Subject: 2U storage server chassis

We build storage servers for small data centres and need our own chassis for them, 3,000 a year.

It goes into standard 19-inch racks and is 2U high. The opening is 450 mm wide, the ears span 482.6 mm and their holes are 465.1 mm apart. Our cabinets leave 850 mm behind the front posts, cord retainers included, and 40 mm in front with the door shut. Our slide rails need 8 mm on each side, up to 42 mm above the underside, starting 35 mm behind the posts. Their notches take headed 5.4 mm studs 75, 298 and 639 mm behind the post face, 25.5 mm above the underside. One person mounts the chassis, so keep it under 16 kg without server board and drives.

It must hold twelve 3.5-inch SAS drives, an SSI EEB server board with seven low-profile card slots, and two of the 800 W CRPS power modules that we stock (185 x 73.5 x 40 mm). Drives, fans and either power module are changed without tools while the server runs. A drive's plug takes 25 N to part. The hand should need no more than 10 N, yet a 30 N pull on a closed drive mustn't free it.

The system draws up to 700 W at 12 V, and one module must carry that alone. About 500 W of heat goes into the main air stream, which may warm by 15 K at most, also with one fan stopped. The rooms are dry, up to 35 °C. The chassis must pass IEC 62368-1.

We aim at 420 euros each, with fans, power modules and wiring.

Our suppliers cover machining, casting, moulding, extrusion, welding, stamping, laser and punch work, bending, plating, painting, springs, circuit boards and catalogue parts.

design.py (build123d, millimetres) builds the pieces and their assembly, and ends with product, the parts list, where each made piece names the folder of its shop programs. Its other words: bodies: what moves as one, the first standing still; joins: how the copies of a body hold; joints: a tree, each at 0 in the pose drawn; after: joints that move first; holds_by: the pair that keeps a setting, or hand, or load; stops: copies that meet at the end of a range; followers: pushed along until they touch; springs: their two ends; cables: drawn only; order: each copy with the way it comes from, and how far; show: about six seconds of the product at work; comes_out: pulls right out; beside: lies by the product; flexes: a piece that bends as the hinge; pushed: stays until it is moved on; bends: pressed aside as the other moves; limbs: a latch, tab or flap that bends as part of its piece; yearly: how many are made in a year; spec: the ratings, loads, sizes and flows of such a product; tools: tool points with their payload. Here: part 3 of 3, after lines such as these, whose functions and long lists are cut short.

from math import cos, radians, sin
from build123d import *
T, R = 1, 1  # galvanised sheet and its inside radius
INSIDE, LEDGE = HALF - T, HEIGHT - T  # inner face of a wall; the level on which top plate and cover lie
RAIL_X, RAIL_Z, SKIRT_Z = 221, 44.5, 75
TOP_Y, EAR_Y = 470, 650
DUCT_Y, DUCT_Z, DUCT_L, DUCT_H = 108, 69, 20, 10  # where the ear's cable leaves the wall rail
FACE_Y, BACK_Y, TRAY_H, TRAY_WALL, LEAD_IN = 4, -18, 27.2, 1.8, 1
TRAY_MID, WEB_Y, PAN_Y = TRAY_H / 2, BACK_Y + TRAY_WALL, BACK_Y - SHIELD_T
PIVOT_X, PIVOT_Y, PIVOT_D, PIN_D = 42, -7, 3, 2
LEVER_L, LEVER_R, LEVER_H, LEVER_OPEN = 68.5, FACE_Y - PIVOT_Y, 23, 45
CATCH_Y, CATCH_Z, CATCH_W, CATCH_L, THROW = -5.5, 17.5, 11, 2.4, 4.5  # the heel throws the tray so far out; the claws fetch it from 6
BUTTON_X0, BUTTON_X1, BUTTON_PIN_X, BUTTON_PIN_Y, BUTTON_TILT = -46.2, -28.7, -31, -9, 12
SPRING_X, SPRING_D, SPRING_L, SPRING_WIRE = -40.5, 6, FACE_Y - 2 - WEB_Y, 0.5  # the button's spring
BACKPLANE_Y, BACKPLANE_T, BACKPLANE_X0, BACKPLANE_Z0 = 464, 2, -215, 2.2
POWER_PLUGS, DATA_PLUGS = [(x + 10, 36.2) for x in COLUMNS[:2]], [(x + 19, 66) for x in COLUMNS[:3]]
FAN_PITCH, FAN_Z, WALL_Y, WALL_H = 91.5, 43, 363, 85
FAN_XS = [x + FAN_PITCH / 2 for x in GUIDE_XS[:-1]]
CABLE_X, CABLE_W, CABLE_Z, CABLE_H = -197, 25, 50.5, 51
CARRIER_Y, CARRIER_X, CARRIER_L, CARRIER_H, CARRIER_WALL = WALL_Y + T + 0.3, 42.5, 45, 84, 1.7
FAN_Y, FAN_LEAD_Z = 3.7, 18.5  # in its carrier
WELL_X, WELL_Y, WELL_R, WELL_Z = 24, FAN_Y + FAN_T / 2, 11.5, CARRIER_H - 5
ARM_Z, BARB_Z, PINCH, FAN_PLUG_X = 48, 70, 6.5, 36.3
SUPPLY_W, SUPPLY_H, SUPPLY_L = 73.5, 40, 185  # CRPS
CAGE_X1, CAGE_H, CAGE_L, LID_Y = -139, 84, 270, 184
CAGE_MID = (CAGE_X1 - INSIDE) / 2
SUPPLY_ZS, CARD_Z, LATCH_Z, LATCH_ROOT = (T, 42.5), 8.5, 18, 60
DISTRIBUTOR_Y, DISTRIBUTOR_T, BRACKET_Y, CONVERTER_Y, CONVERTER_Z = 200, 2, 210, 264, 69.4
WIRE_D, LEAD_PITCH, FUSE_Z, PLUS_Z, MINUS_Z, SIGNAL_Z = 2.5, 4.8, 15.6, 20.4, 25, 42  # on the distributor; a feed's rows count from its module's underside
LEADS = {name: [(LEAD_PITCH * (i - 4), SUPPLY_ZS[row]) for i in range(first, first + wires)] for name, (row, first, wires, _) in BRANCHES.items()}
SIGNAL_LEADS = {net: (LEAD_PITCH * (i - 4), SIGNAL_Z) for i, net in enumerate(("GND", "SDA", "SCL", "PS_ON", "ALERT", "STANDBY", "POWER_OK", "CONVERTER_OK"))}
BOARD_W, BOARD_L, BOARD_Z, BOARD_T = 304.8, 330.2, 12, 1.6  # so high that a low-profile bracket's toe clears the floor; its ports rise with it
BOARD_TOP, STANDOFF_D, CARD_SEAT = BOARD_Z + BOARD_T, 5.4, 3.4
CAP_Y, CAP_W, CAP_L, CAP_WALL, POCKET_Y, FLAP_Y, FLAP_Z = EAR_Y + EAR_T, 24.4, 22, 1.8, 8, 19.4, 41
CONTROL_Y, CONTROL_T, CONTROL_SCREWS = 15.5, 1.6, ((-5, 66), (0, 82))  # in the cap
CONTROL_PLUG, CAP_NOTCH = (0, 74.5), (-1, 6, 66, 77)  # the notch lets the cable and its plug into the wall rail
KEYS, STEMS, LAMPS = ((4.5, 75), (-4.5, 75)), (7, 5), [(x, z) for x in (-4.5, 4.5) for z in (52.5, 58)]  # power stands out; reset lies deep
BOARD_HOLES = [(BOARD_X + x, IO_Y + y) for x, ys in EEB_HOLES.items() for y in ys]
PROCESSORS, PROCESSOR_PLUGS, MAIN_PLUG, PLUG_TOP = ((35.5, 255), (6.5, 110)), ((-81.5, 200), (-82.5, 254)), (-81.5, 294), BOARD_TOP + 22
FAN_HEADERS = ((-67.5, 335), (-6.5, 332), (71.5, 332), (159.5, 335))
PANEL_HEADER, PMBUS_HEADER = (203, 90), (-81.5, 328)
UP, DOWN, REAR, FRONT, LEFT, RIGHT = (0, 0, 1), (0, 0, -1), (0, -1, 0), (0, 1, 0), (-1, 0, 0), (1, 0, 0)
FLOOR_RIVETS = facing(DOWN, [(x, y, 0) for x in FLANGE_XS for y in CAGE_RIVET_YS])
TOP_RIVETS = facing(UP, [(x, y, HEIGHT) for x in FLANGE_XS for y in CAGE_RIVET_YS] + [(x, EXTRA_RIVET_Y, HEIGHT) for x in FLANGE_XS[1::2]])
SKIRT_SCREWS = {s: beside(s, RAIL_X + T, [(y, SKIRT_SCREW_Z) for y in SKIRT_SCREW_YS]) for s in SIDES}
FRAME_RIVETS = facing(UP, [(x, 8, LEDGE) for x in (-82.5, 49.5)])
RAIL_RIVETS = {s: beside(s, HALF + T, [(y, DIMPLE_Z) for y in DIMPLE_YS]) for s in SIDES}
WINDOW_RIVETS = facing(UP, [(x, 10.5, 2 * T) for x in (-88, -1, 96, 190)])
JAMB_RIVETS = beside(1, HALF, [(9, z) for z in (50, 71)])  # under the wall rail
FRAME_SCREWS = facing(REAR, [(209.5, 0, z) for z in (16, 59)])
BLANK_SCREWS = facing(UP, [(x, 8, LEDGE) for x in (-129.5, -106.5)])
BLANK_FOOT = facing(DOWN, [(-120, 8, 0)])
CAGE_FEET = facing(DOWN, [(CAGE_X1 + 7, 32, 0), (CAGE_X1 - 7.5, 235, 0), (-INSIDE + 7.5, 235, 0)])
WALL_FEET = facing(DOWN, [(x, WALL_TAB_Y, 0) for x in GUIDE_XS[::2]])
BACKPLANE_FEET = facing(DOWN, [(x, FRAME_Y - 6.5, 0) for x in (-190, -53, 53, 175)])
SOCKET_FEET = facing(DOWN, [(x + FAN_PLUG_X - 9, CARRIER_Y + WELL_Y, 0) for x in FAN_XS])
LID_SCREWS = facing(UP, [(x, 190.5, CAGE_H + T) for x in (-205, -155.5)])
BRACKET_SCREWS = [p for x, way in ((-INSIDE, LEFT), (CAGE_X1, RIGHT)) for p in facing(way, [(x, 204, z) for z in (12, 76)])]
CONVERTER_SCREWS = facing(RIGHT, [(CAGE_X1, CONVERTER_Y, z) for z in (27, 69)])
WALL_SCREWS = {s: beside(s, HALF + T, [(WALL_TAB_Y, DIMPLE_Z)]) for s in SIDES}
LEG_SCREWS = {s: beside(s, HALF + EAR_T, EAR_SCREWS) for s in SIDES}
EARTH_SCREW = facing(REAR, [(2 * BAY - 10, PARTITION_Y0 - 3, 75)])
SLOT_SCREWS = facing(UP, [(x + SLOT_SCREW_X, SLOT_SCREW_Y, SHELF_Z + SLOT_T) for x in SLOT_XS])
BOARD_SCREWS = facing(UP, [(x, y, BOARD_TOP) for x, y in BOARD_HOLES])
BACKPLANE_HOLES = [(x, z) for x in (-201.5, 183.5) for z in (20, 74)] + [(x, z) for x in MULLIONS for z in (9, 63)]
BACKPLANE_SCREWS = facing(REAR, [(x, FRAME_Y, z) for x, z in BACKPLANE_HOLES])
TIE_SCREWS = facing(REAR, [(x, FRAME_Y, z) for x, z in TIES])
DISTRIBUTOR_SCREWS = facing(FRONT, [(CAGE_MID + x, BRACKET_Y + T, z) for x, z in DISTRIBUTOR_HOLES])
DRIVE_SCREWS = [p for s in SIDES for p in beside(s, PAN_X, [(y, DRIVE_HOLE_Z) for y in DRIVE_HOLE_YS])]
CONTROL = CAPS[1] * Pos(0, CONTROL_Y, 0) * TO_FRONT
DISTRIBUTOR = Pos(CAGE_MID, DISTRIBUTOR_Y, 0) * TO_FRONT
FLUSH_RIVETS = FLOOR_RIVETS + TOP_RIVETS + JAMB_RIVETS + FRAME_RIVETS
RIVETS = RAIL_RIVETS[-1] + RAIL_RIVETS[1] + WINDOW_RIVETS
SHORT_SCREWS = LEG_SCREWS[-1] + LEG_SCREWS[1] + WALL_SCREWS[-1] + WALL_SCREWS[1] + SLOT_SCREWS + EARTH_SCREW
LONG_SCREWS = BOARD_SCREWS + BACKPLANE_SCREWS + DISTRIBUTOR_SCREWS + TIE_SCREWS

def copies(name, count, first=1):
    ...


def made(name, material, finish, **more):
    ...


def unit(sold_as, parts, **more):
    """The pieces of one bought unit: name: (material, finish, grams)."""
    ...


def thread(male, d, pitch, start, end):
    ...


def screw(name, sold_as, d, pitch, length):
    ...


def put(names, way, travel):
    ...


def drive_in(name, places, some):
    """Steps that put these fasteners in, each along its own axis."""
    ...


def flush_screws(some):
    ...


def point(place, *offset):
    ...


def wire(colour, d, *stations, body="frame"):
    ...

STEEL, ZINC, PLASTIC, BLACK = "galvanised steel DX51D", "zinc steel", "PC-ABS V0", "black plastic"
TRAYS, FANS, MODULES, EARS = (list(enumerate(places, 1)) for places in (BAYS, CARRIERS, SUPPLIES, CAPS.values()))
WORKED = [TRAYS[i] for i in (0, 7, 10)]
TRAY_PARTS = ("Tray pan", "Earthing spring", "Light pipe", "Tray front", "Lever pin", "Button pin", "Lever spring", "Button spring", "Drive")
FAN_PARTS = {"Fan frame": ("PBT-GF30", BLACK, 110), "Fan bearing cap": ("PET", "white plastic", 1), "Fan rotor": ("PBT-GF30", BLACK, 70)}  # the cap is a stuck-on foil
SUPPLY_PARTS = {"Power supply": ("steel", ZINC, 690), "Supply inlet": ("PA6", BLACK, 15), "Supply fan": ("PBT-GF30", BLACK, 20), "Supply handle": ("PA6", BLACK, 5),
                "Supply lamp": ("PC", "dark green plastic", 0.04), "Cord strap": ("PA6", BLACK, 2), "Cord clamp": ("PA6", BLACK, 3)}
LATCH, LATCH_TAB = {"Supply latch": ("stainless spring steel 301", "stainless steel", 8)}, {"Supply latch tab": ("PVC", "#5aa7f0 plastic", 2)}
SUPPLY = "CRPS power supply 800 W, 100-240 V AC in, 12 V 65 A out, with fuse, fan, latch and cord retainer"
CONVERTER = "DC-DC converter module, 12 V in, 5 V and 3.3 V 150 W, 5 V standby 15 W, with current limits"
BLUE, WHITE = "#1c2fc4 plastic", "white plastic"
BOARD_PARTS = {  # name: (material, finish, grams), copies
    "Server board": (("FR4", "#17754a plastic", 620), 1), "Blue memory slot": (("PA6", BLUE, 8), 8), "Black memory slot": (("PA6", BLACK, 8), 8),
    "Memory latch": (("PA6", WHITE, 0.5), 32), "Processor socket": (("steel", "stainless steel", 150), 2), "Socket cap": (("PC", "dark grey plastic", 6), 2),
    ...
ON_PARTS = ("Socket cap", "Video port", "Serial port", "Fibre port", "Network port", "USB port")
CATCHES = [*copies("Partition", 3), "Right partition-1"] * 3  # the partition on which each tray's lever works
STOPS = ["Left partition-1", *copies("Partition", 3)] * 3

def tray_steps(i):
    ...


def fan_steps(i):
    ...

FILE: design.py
def harness():
    """Power from the distributor and the converter to the board and the backplane, and the leads of the fans and the ear."""
    # The three data cables come with the user's controller card
    lead = lambda x, z: [(point(DISTRIBUTOR, x, z, DISTRIBUTOR_T), FRONT), ((CAGE_MID - x, CAGE_L, 0.7 * z + 10), (0.2, 1, 0))]
    taps = lambda y, *colours: [(colour, [((-190 + 3.3 * k, y, CONVERTER_Z), DOWN)]) for k, colour in enumerate(colours)]
    feed = {name: [(colour, lead(x, z + dz)) for colour, dz in (("yellow", PLUS_Z), ("black", MINUS_Z)) for x, z in places] for name, places in LEADS.items()}
    signal = {net: (colour, lead(*at)) for (net, at), colour in zip(SIGNAL_LEADS.items(), ("black", "blue", "grey", "green", "brown", "purple", "white", "white"))}
    wires = []
    for k, (colour, start) in enumerate(feed["CPU1"] + feed["CPU2"]):
        x, y = PROCESSOR_PLUGS[k // 8]
        wires.append(wire(colour, WIRE_D, *start, ((-118, 292 - 0.8 * k, 42 + 2.2 * k), (1, -0.3, 0.3)), ((x + 4.2 * (k % 8 // 4 - 0.5), y + 4.2 * (k % 4 - 1.5), PLUG_TOP), DOWN)))
    for k, (colour, start) in enumerate(feed["MAIN"] + taps(298, *("orange", "red", "black") * 4, "purple") + [signal["PS_ON"], signal["POWER_OK"]]):
        x, y = MAIN_PLUG[0] + 4.2 * (k % 2 - 0.5), MAIN_PLUG[1] + 4.2 * (k // 2 - 5.5)
        wires.append(wire(colour, WIRE_D, *start, ((-120, y + 12, 58 + 1.1 * k + 2 * (k % 2)), (1, 0, 0.2)), ((x, y, PLUG_TOP), DOWN)))
    for k, (colour, start) in enumerate(signal[net] for net in ("SCL", "SDA", "ALERT", "GND")):  # tells the board of a module that has failed or is out
        wires.append(wire(colour, 1.3, *start, ((-120, 326 + 1.5 * k, 60), (1, 0.2, 0)), ((PMBUS_HEADER[0], PMBUS_HEADER[1] + 2.54 * (k - 2), BOARD_TOP + 12), DOWN)))
    five_volts = taps(292, "red", "black", "red", "black")
    for i, (x, z) in enumerate(POWER_PLUGS):
        drives = feed[f"DRIVES{i + 1}"]
        for k, (colour, start) in enumerate([five_volts[2 * i], *drives[:3], five_volts[2 * i + 1], *drives[3:]]):
            u, v = k % 4, k // 4 + 2 * (1 - i)
            wires.append(wire(colour, WIRE_D, *start, ((CABLE_X + 2.6 * (u - 1.5), WALL_Y, 53 + 2.6 * v), (0, 1, 0.3)), ((-194 + 2.6 * u, 424, 70 + 2.6 * v), (0.6, 1, 0)),
                              ((x - 22, 434 + 2.6 * u, 44 + 2.6 * v), (1, 0, -0.5)), ((x + 4.2 * u, BACKPLANE_Y - 11, z - 5.5 * (k // 4)), FRONT)))
    wires += [wire(colour, WIRE_D, start[0], ((start[0][0][0], 230 + 3 * k, CONVERTER_Z), UP)) for k, (colour, start) in enumerate([*feed["CONVERTER"], signal["STANDBY"], signal["CONVERTER_OK"]])]
    for x, (u, v) in zip(FAN_XS, FAN_HEADERS):  # taped to the floor under the fan
        for dx, colour in ((0, "red"), (1.4, "black")):
            wires.append(wire(colour, 1.3, ((x + FAN_PLUG_X - 13, CARRIER_Y + WELL_Y - 3 + dx, 1.7), LEFT), ((x + 12 + dx, CARRIER_Y + 12, 1.7), REAR), ((x + 12 + dx, CARRIER_Y + FAN_Y, 1.7), REAR),
                              ((x + 12 + dx, CARRIER_Y + 1.5, 6), UP), ((x + 12 + dx, WALL_Y, 10), (0, -1, 1)), ((u + dx, v, BOARD_TOP + 16), DOWN)))
    for i, carrier in FANS:
        for dz, colour in ((-0.7, "orange"), (0.7, "red")):
            stations = (((17, FAN_Y, 29 + dz), (1, -0.5, -0.5)), ((FAN_PLUG_X, FAN_Y, FAN_LEAD_Z + dz), FRONT), ((FAN_PLUG_X + 2 * dz, WELL_Y - 4, 15.5), (0, 1, -1)))
            wires.append(wire(colour, 1.3, *[(point(carrier, *at), way) for at, way in stations], body=f"fan {i}"))
    duct, z = RAIL_X - 2.7, sum(CAP_NOTCH[2:]) / 2
    return [*wires, wire("black", 2.5, (point(CONTROL, -CONTROL_PLUG[0], CONTROL_PLUG[1], -CONTROL_T), REAR), ((duct + 2.5, CAP_Y + 4, z), LEFT), ((duct, EAR_Y, z), REAR), ((duct, DUCT_Y + 12, DUCT_Z), REAR),
                         ((INSIDE - 2, DUCT_Y - 2, DUCT_Z), (-1, -1, 0)), ((*PANEL_HEADER, BOARD_TOP + 16), DOWN))]


product = {
    "name": "2U 12-bay server chassis",
    "yearly": 3000,
    "pieces": {
        **{k: v for name in ("Base", "Left wall rail", "Right wall rail", "Top plate", "Cover", "Left partition", "Partition", "Right partition", "Rear frame", "Rear window",
                             "Bay blank", "Slot cover", "Tray pan", "Backplane frame", "Fan wall", "Power cage", "Cage sill", "Cage lid", "Distributor bracket") for k, v in made(name, STEEL, ZINC).items()},
        **made("IO shield", "stainless steel 430", "stainless steel", flexible=True),
        **made("Earthing spring", "stainless spring steel 301", "stainless steel", flexible=True),
        **made("Left ear", "steel DC01", "black paint"), **made("Right ear", "steel DC01", "black paint"),
        **{k: v for name in ("Plain ear cap", "Control ear cap", "Ear flap", "Tray front", "Fan guide", "Fan carrier") for k, v in made(name, PLASTIC, BLACK).items()},
        **made("Tray lever", PLASTIC, "#38383c plastic"), **made("Latch button", PLASTIC, "#3f6fb8 plastic"), **made("Light pipe", "PC", "clear", set=True),
        **made("Lever spring", "spring steel", "spring steel"), **made("Button spring", "spring steel", "spring steel"),
        **made("Backplane", "FR4", "green"), **made("Distributor board", "FR4", "green"), **made("Control board", "FR4", "green"),
        **unit("fan 80 x 38 12 V 18 W 80 CFM 300 Pa, four-wire", FAN_PARTS),
        **unit("rubber fan rivet 4.3 with collar and pull tail", {"Fan damper": ("silicone", "black rubber", 0.3)}),
        **unit("blind-mate fan plug, 4 pins, snap-in, float 1", {"Fan plug": ("PA6", WHITE, 2)}),
        **unit("blind-mate fan socket, 4 pins, with peg and M3 insert", {"Fan socket": ("PA6", WHITE, 2)}, threads=[thread(False, 3, 0.5, [-9, 0, 4.5], [-9, 0, 0])]),
        **unit("edge grommet for 1 mm sheet, 51 x 25", {"Edging": ("TPE", WHITE, 2)}),
        **unit("edge grommet for 1 mm sheet, 20 x 10", {"Wall grommet": ("TPE", BLACK, 0.6)}),
        **unit("self-adhesive foam strip 6 x 3, flame-retardant", {"Cover foam": ("foam", "black rubber", 1)}),
        **unit(SUPPLY, SUPPLY_PARTS), **unit(SUPPLY, LATCH, flexible=True), **unit(SUPPLY, LATCH_TAB),
        **unit("CRPS card-edge socket, 2 x 25, 100 A", {"Supply socket": ("PBT-GF30 V0", BLACK, 12)}),
        **unit(CONVERTER, {"Converter": ("FR4", "#3f9a2a plastic", 60)}),
        **unit(CONVERTER, {"Converter frame": ("aluminium", "aluminium", 40)},
               threads=[thread(False, 3, 0.5, point(p, 0, 0, -T), point(p, 0, 0, -T - 5)) for p in CONVERTER_SCREWS]),
        **unit("SAS drive socket SFF-8680, 29 pins, upright, 14.15 high, two soldered board locks", {"Drive socket": ("PBT-GF30 V0", BLACK, 4)}),
        **unit("3.5 inch SAS hard drive, 12 V and 5 V, 9 W", {"Drive": ("aluminium", "aluminium", 650)},
               threads=[thread(False, 3.5, 0.794, point(p, 0, 0, -0.9), point(p, 0, 0, -5.9)) for p in DRIVE_SCREWS]),  # sealed units in their bays; the buyer chooses them
        **unit("two-socket server board, SSI EEB 305 x 330, without processors", {name: part for name, (part, count) in BOARD_PARTS.items()}, prop=True),
        **unit("tactile switch 6 x 6 x 7, surface mount, 1.6 N", {"Switch": ("PA6", BLACK, 0.25), "Switch button": ("acetal (POM)", "light grey plastic", 0.06)}),
        **unit("tactile switch 6 x 6 x 5, surface mount, 1.6 N", {"Reset switch": ("PA6", BLACK, 0.25), "Reset button": ("acetal (POM)", "light grey plastic", 0.03)}),
        "Flap ring": {"bought": "ORING 2x1"},
        "Status LED": {"bought": "LED 3", "finish": "clear"},
        **unit("knurled pin 3 x 27, one end knurled to 3.2", {"Lever pin": ("steel", ZINC, 1.5)}),
        **unit("knurled pin 2 x 27, one end knurled to 2.2", {"Button pin": ("steel", ZINC, 0.65)}),
        **unit("knurled pin 2 x 24, one end knurled to 2.2", {"Flap pin": ("steel", ZINC, 0.6)}),
        **unit("knurled self-clinching standoff M3 x 12, barrel 5.4", {"Board standoff": ("steel", ZINC, 1.5)}, threads=[thread(False, 3, 0.5, [0, 0, BOARD_Z], [0, 0, 0])]),
        "Backplane standoff": {"bought": "STANDOFF M3x10"}, "Distributor standoff": {"bought": "STANDOFF M3x10"},  # in laminate, the broaching kind
        "Cage standoff": {"bought": "STANDOFF M3x14"},
        "Short screw": {"bought": "ISO7045 M3x4"}, "Long screw": {"bought": "ISO7045 M3x6"},  # all machine screws go in with thread lock
        "Guide screw": {"bought": "TAPPING 2.9x9.5"}, "Tray screw": {"bought": "TAPPING 2.2x9.5"}, "Control screw": {"bought": "TAPPING 2.2x6.5"},
        **screw("Flush screw", "undercut countersunk screw M3 x 4, head 4.6", 3, 0.5, 4),
        **screw("Drive screw", "undercut countersunk screw 6-32 x 4.5, head 4.8", 3.5, 0.794, 4.5),
        **screw("Cap screw", "countersunk thread-forming screw 2.2 x 7.5", 2.2, -1, 7.5),
        **unit("countersunk steel rivet 3.2, set flush in a grip of 2", {"Flush rivet": ("steel", ZINC, 0.15)}, set=True),
        **unit("countersunk steel rivet 2.5, set in a grip of 1.6", {"Pan rivet": ("steel", ZINC, 0.12)}, set=True),
        **unit("low-head steel rivet 3.2, set in a grip of 2", {"Rivet": ("steel", ZINC, 0.2)}, set=True),
        **unit("knurled self-clinching keyhole stud 4.2 x 3", {"Rail stud": ("steel", ZINC, 0.7)}),
        **unit("knurled self-clinching pin 3 x 5", {"Cover peg": ("steel", ZINC, 0.3)}),
        **unit("captive panel screw M3, knurled, self-clinching", {"Cover screw": ("steel", ZINC, 1.3)}),
        **unit("captive panel screw M5, knurled, self-clinching", {"Rack screw": ("steel", ZINC, 8)}),
    },
    "bodies": {
        "frame": [],
        **{f"tray {i}": [f"{name}-{i}" for name in TRAY_PARTS] + copies("Pan rivet", 2, 2 * i - 1) + copies("Tray screw", 2, 2 * i - 1) + copies("Drive screw", 4, 4 * i - 3) for i, _ in WORKED},
        **{f"lever {i}": [f"Tray lever-{i}"] for i, _ in WORKED},
        **{f"button {i}": [f"Latch button-{i}"] for i, _ in WORKED},
        **{f"fan {i}": [f"{name}-{i}" for name in ("Fan carrier", "Fan frame", "Fan bearing cap", "Fan plug")] + copies("Fan damper", 4, 4 * i - 3) for i, _ in FANS},
        **{f"rotor {i}": [f"Fan rotor-{i}"] for i, _ in FANS},
        **{f"supply {i}": [f"{name}-{i}" for name in SUPPLY_PARTS] for i, _ in MODULES},
        **{f"supply latch {i}": [f"{name}-{i}" for name in LATCH | LATCH_TAB] for i, _ in MODULES},
        **{f"flap {i}": [f"Ear flap-{i}"] for i, _ in EARS},
        "key 1": ["Switch button-1"], "key 2": ["Reset button-1"],
    },
    "joins": [
        *[[name, "Base-1", "press"] for name in copies("Rail stud", 6) + copies("Board standoff", len(BOARD_HOLES))],
        *[[name, "Cover-1", "press"] for name in copies("Cover peg", 2) + copies("Cover screw", 2)],
        *[[name, "Backplane-1", "press"] for name in copies("Backplane standoff", len(BACKPLANE_HOLES))],
        *[[name, "Distributor board-1", "press"] for name in copies("Distributor standoff", 4)],
        *[[name, "Backplane-1", "solder"] for name in copies("Drive socket", 12)],
        *[[name, "Distributor board-1", "solder"] for name in copies("Supply socket", 2)],
        *[[name, "Control board-1", "solder"] for name in ["Switch-1", "Reset switch-1", *copies("Status LED", 4)]],
        *[[name, "Server board-1", "solder"] for part, (_, count) in BOARD_PARTS.items() if part not in ("Server board", *ON_PARTS) for name in copies(part, count)],
        *[[name, f"Processor socket-{i}", "glue"] for i, name in enumerate(copies("Socket cap", 2), 1)],
        *[[name, "Port shells-1", "glue"] for part in ON_PARTS[1:] for name in copies(part, BOARD_PARTS[part][1])],
        *[[f"Cage standoff-{i}", f"Partition-{i}", "press"] for i in (1, 2, 3)],
        ["Rack screw-1", "Left ear-1", "press"], ["Rack screw-2", "Right ear-1", "press"],
        ["Flap pin-1", "Plain ear cap-1", "press"], ["Flap pin-2", "Control ear cap-1", "press"],
        ["IO shield-1", "Rear window-1", "snap"], ["Cage sill-1", "Power cage-1", "snap"], ["Cover foam-1", "Cover-1", "glue"],
        *[[f"{pin}-{i}", f"Tray front-{i}", "press"] for i, _ in TRAYS for pin in ("Lever pin", "Button pin")],
        *[[f"Light pipe-{i}", f"Tray pan-{i}", "stake"] for i, _ in TRAYS],
        *[[f"Fan plug-{i}", f"Fan carrier-{i}", "snap"] for i, _ in FANS],
        *[[f"Fan bearing cap-{i}", f"Fan frame-{i}", "glue"] for i, _ in FANS],
    ],
    "joints": [
        *[joint for i, bay in WORKED for joint in (
            {"name": f"tray {i}", "type": "slide", "on": "frame", "moves": f"tray {i}", "at": point(bay, 0, 0, TRAY_MID), "axis": FRONT, "range": [0, 195], "comes_out": True,
             "after": {f"button {i}": BUTTON_TILT, f"lever {i}": LEVER_OPEN}},
            {"name": f"lever {i}", "type": "hinge", "on": f"tray {i}", "moves": f"lever {i}", "at": point(bay, PIVOT_X, PIVOT_Y, TRAY_MID), "axis": DOWN, "range": [0, LEVER_OPEN],
             "after": {f"button {i}": BUTTON_TILT}, "holds_by": [f"Tray lever-{i}", f"Latch button-{i}"]},
            {"name": f"button {i}", "type": "hinge", "on": f"tray {i}", "moves": f"button {i}", "at": point(bay, BUTTON_PIN_X, BUTTON_PIN_Y, TRAY_MID), "axis": UP, "range": [0, BUTTON_TILT]})],
        *[joint for i, carrier in FANS for joint in (
            {"name": f"fan {i}", "type": "slide", "on": "frame", "moves": f"fan {i}", "at": point(carrier, 0, WELL_Y, CARRIER_H), "axis": UP, "range": [0, 90], "comes_out": True,
             "after": {f"fan latch {i}": PINCH}, "holds_by": "hand"},  # at home its latch holds it; lifted, only the hand
            {"name": f"rotor {i}", "type": "hinge", "on": f"fan {i}", "moves": f"rotor {i}", "at": point(carrier, 0, WELL_Y, FAN_Z - T), "axis": FRONT})],
        *[joint for i, supply in MODULES for joint in (
            {"name": f"supply {i}", "type": "slide", "on": "frame", "moves": f"supply {i}", "at": point(supply, 0, 0, SUPPLY_H / 2), "axis": REAR, "range": [0, 200], "comes_out": True,
             "after": {f"supply latch {i}": 2.5}},
            {"name": f"supply latch {i}", "type": "hinge", "on": f"supply {i}", "moves": f"supply latch {i}", "at": point(supply, SUPPLY_W / 2 - 0.5, LATCH_ROOT, LATCH_Z), "axis": DOWN,
             "range": [0, 2.5], "flexes": f"Supply latch-{i}"})],
        *[{"name": f"flap {i}", "type": "hinge", "on": "frame", "moves": f"flap {i}", "at": point(cap, 0, FLAP_Y, FLAP_Z), "axis": RIGHT, "range": [0, 99],
           "holds_by": [f"Flap ring-{2 * i}", f"Ear flap-{i}"]} for i, cap in EARS],
        *[{"name": f"key {i}", "type": "slide", "on": "frame", "moves": f"key {i}", "at": point(CONTROL, -x, z, STEMS[i - 1]), "axis": REAR, "range": [0, 0.25]} for i, (x, z) in enumerate(KEYS, 1)],
    ],
    "limbs": [{"name": f"fan latch {i}", "of": f"Fan carrier-{i}", "box": [[WELL_X - 0.1, WELL_Y - WELL_R - 0.1, ARM_Z], [CARRIER_X + 2, WELL_Y + WELL_R + 0.1, CARRIER_H + 2]],
               "at": point(carrier, CARRIER_X - 1, WELL_Y, ARM_Z), "axis": REAR, "range": [0, PINCH]} for i, carrier in FANS],
    "stops": [
        *[stop for i, _ in WORKED for stop in (
            {"joint": f"tray {i}", "at": 0, "between": [f"Tray front-{i}", STOPS[i - 1]]},
            *[{"joint": f"lever {i}", "at": end, "between": [f"Tray lever-{i}", f"Tray front-{i}"]} for end in (0, LEVER_OPEN)],
            *[{"joint": f"button {i}", "at": end, "between": [f"Latch button-{i}", f"Tray front-{i}"]} for end in (0, BUTTON_TILT)])],
        *[{"joint": f"fan {i}", "at": 0, "between": [f"Fan carrier-{i}", "Base-1"]} for i, _ in FANS],
        *[{"joint": f"supply {i}", "at": 0, "between": [f"Power supply-{i}", "Power cage-1"]} for i, _ in MODULES],
    ],
    "followers": [{"joint": f"tray {i}", "between": [f"Tray lever-{i}", CATCHES[i - 1]], "pushed": True} for i, _ in WORKED],
    "bends": [[f"Earthing spring-{i}", wall[i - 1]] for i, _ in WORKED for wall in (CATCHES, STOPS)],
    "springs": [spring for i, bay in WORKED for spring in (
        {"copy": f"Button spring-{i}", "from": [f"tray {i}", point(bay, SPRING_X, WEB_Y, TRAY_MID)], "to": [f"button {i}", point(bay, SPRING_X, WEB_Y + SPRING_L, TRAY_MID)]},
        {"copy": f"Lever spring-{i}", "from": [f"tray {i}", point(bay, PIVOT_X - 6.8, WEB_Y + 0.25, 4.35)], "to": [f"lever {i}", point(bay, PIVOT_X - 7.1, FACE_Y - 2.3, 7.8)]})],
    "cables": harness(),
    "order": [
        {"put": ["Base-1"]}, put(copies("Rail stud", 3), LEFT, 5), put(copies("Rail stud", 3, 4), RIGHT, 5), put(copies("Board standoff", len(BOARD_HOLES)), DOWN, 10),
        *[{"group": f"partition {i}", "steps": [{"put": [f"Partition-{i}"]}, put(f"Cage standoff-{i}", FRONT, 16)]} for i in (1, 2, 3)],
        {"put": ["Left partition-1"], "path": [[3, 0, 0], [0, 0, 90]]}, {"put": ["Right partition-1"], "path": [[-3, 0, 0], [0, 0, 90]]},
        put([f"@partition {i}" for i in (1, 2, 3)], UP, 90), *drive_in("Flush rivet", FLUSH_RIVETS, FLOOR_RIVETS),
        put("Rear window-1", UP, 90), *drive_in("Rivet", RIVETS, WINDOW_RIVETS), *drive_in("Flush rivet", FLUSH_RIVETS, JAMB_RIVETS),

        *drive_in("Short screw", SHORT_SCREWS, EARTH_SCREW), put("Wall grommet-1", LEFT, 5), put("Left wall rail-1", LEFT, 10), put("Right wall rail-1", RIGHT, 10), *drive_in("Rivet", RIVETS, RAIL_RIVETS[-1] + RAIL_RIVETS[1]),
        put("Top plate-1", UP, 15), *drive_in("Flush rivet", FLUSH_RIVETS, TOP_RIVETS), *flush_screws(SKIRT_SCREWS[-1] + SKIRT_SCREWS[1]),
        put("Left ear-1", LEFT, 10), put("Right ear-1", RIGHT, 10), put(copies("Rack screw", 2), FRONT, 5), *drive_in("Short screw", SHORT_SCREWS, LEG_SCREWS[-1] + LEG_SCREWS[1]),
        {"group": "control", "steps": [{"put": ["Control board-1"]}, put(["Switch-1", "Switch button-1", "Reset switch-1", "Reset button-1"], FRONT, 5), put(copies("Status LED", 4), FRONT, 5)]},
        {"group": "control ear", "steps": [{"put": ["Control ear cap-1"]}, put("@control", REAR, 25), put(copies("Control screw", 2), REAR, 20), put("Ear flap-2", FRONT, 10),
                                           put(copies("Flap ring", 2, 3), FRONT, 10), put("Flap pin-2", RIGHT, 26)]},
        {"group": "plain ear", "steps": [{"put": ["Plain ear cap-1"]}, put("Ear flap-1", FRONT, 10), put(copies("Flap ring", 2), FRONT, 10), put("Flap pin-1", RIGHT, 26)]},
        put("@control ear", FRONT, 25), put("@plain ear", FRONT, 25), put(copies("Cap screw", 8), REAR, 10),
        {"group": "backplane", "steps": [{"put": ["Backplane-1"]}, put(copies("Drive socket", 12), FRONT, 5), put(copies("Backplane standoff", len(BACKPLANE_HOLES)), REAR, 5),
                                         put("Backplane frame-1", REAR, 15), *drive_in("Long screw", LONG_SCREWS, BACKPLANE_SCREWS)]},
        {"put": ["@backplane"], "path": [[0, -14, 0], [0, 0, 90]]}, *drive_in("Long screw", LONG_SCREWS, TIE_SCREWS), *flush_screws(BACKPLANE_FEET),
        {"group": "fan wall", "steps": [{"put": ["Fan wall-1"]}, put("Edging-1", REAR, 5), put(copies("Fan guide", 5), FRONT, 5), put(copies("Guide screw", 10), REAR, 12)]},
        put("@fan wall", UP, 90), *flush_screws(WALL_FEET), *drive_in("Short screw", SHORT_SCREWS, WALL_SCREWS[-1] + WALL_SCREWS[1]),
        put(copies("Fan socket", 4), UP, 90), *flush_screws(SOCKET_FEET),
        {"group": "distributor", "steps": [{"put": ["Distributor board-1"]}, put(copies("Supply socket", 2), REAR, 5), put(copies("Distributor standoff", 4), FRONT, 5),
                                           put("Distributor bracket-1", FRONT, 15), *drive_in("Long screw", LONG_SCREWS, DISTRIBUTOR_SCREWS)]},
        {"group": "power cage", "steps": [{"put": ["Power cage-1"]}, put("Cage sill-1", REAR, 30), put("@distributor", FRONT, 90), *flush_screws(BRACKET_SCREWS), put(["Converter frame-1", "Converter-1"], FRONT, 50),
                                          *flush_screws(CONVERTER_SCREWS), put("Cage lid-1", UP, 10), *flush_screws(LID_SCREWS)]},
        put("@power cage", UP, 90), *flush_screws(CAGE_FEET),
        put("Rear frame-1", REAR, 20), *drive_in("Flush rivet", FLUSH_RIVETS, FRAME_RIVETS),
        put("Bay blank-1", REAR, 15), *flush_screws(FRAME_SCREWS + BLANK_SCREWS + BLANK_FOOT), put("IO shield-1", FRONT, 10),
        {"put": [name for part, (_, count) in BOARD_PARTS.items() for name in copies(part, count)], "path": [[0, 6.3, 0], [-3, 0, 0], [0, 0, 90]]}, *drive_in("Long screw", LONG_SCREWS, BOARD_SCREWS),
        put(copies("Slot cover", 7), UP, 90), *drive_in("Short screw", SHORT_SCREWS, SLOT_SCREWS),
        *[step for i, _ in FANS for step in fan_steps(i)],
        *[step for i, _ in TRAYS for step in tray_steps(i)], *[put([f"@tray {i}" for i, _ in TRAYS[k::2]], FRONT, 200) for k in (0, 1)],
        *[put([f"{name}-{i}" for name in SUPPLY_PARTS | LATCH | LATCH_TAB], REAR, 200) for i, _ in MODULES],
        {"group": "cover", "steps": [{"put": ["Cover-1"]}, put("Cover peg-1", LEFT, 6), put("Cover peg-2", RIGHT, 6), put(copies("Cover screw", 2), REAR, 6),
                                     put("Cover foam-1", DOWN, 15)]}, put("@cover", UP, 20),
    ],
    "beside": ["Cover-1", "Cover foam-1", *copies("Cover peg", 2), *copies("Cover screw", 2)],
    "show": [
        {"light": True, "move": {**{f"rotor {i}": 720 for i, _ in FANS}, "fan latch 3": PINCH, "supply latch 2": 2.5, "button 11": BUTTON_TILT}, "seconds": 1.5, "steady": True},
        {"move": {"lever 11": LEVER_OPEN}, "seconds": 0.6},
        {"move": {"fan 3": 85, "supply 2": 130, "tray 11": 150}, "seconds": 1.6},
        {"move": {"fan 3": 0, "supply 2": 0, "tray 11": THROW}, "seconds": 1.4},
        {"move": {"lever 11": 0, "tray 11": 0}, "seconds": 0.5},
        {"move": {"fan latch 3": 0, "supply latch 2": 0, "button 11": 0}, "seconds": 0.3},
    ],
    "spec": {
        "mates": [["Left ear-1", "rack 19 2U"], ["Tray pan-1", "drive 3.5 bay"], ["Power cage-1", "CRPS bay"], ["Fan carrier-1", "fan 80 seat"], ["Supply inlet-1", "C14"],
                  ["Slot cover-1", "PCIe bracket"]],
        "swap": {"pull": FRONT, "grip": "Tray lever-11", "release": "button 11", "tools": False},
        "air": {"in": FRONT, "watts": 500, "rise": 15}, "volts": 230, "watts": 800,  # the mains stays inside the two modules; all else runs on 12 V or less
        "loads": [{"on": "Drive socket-11", "newtons": 25, "way": REAR}, {"joint": "lever 11", "newtons": 30}],
    },
}
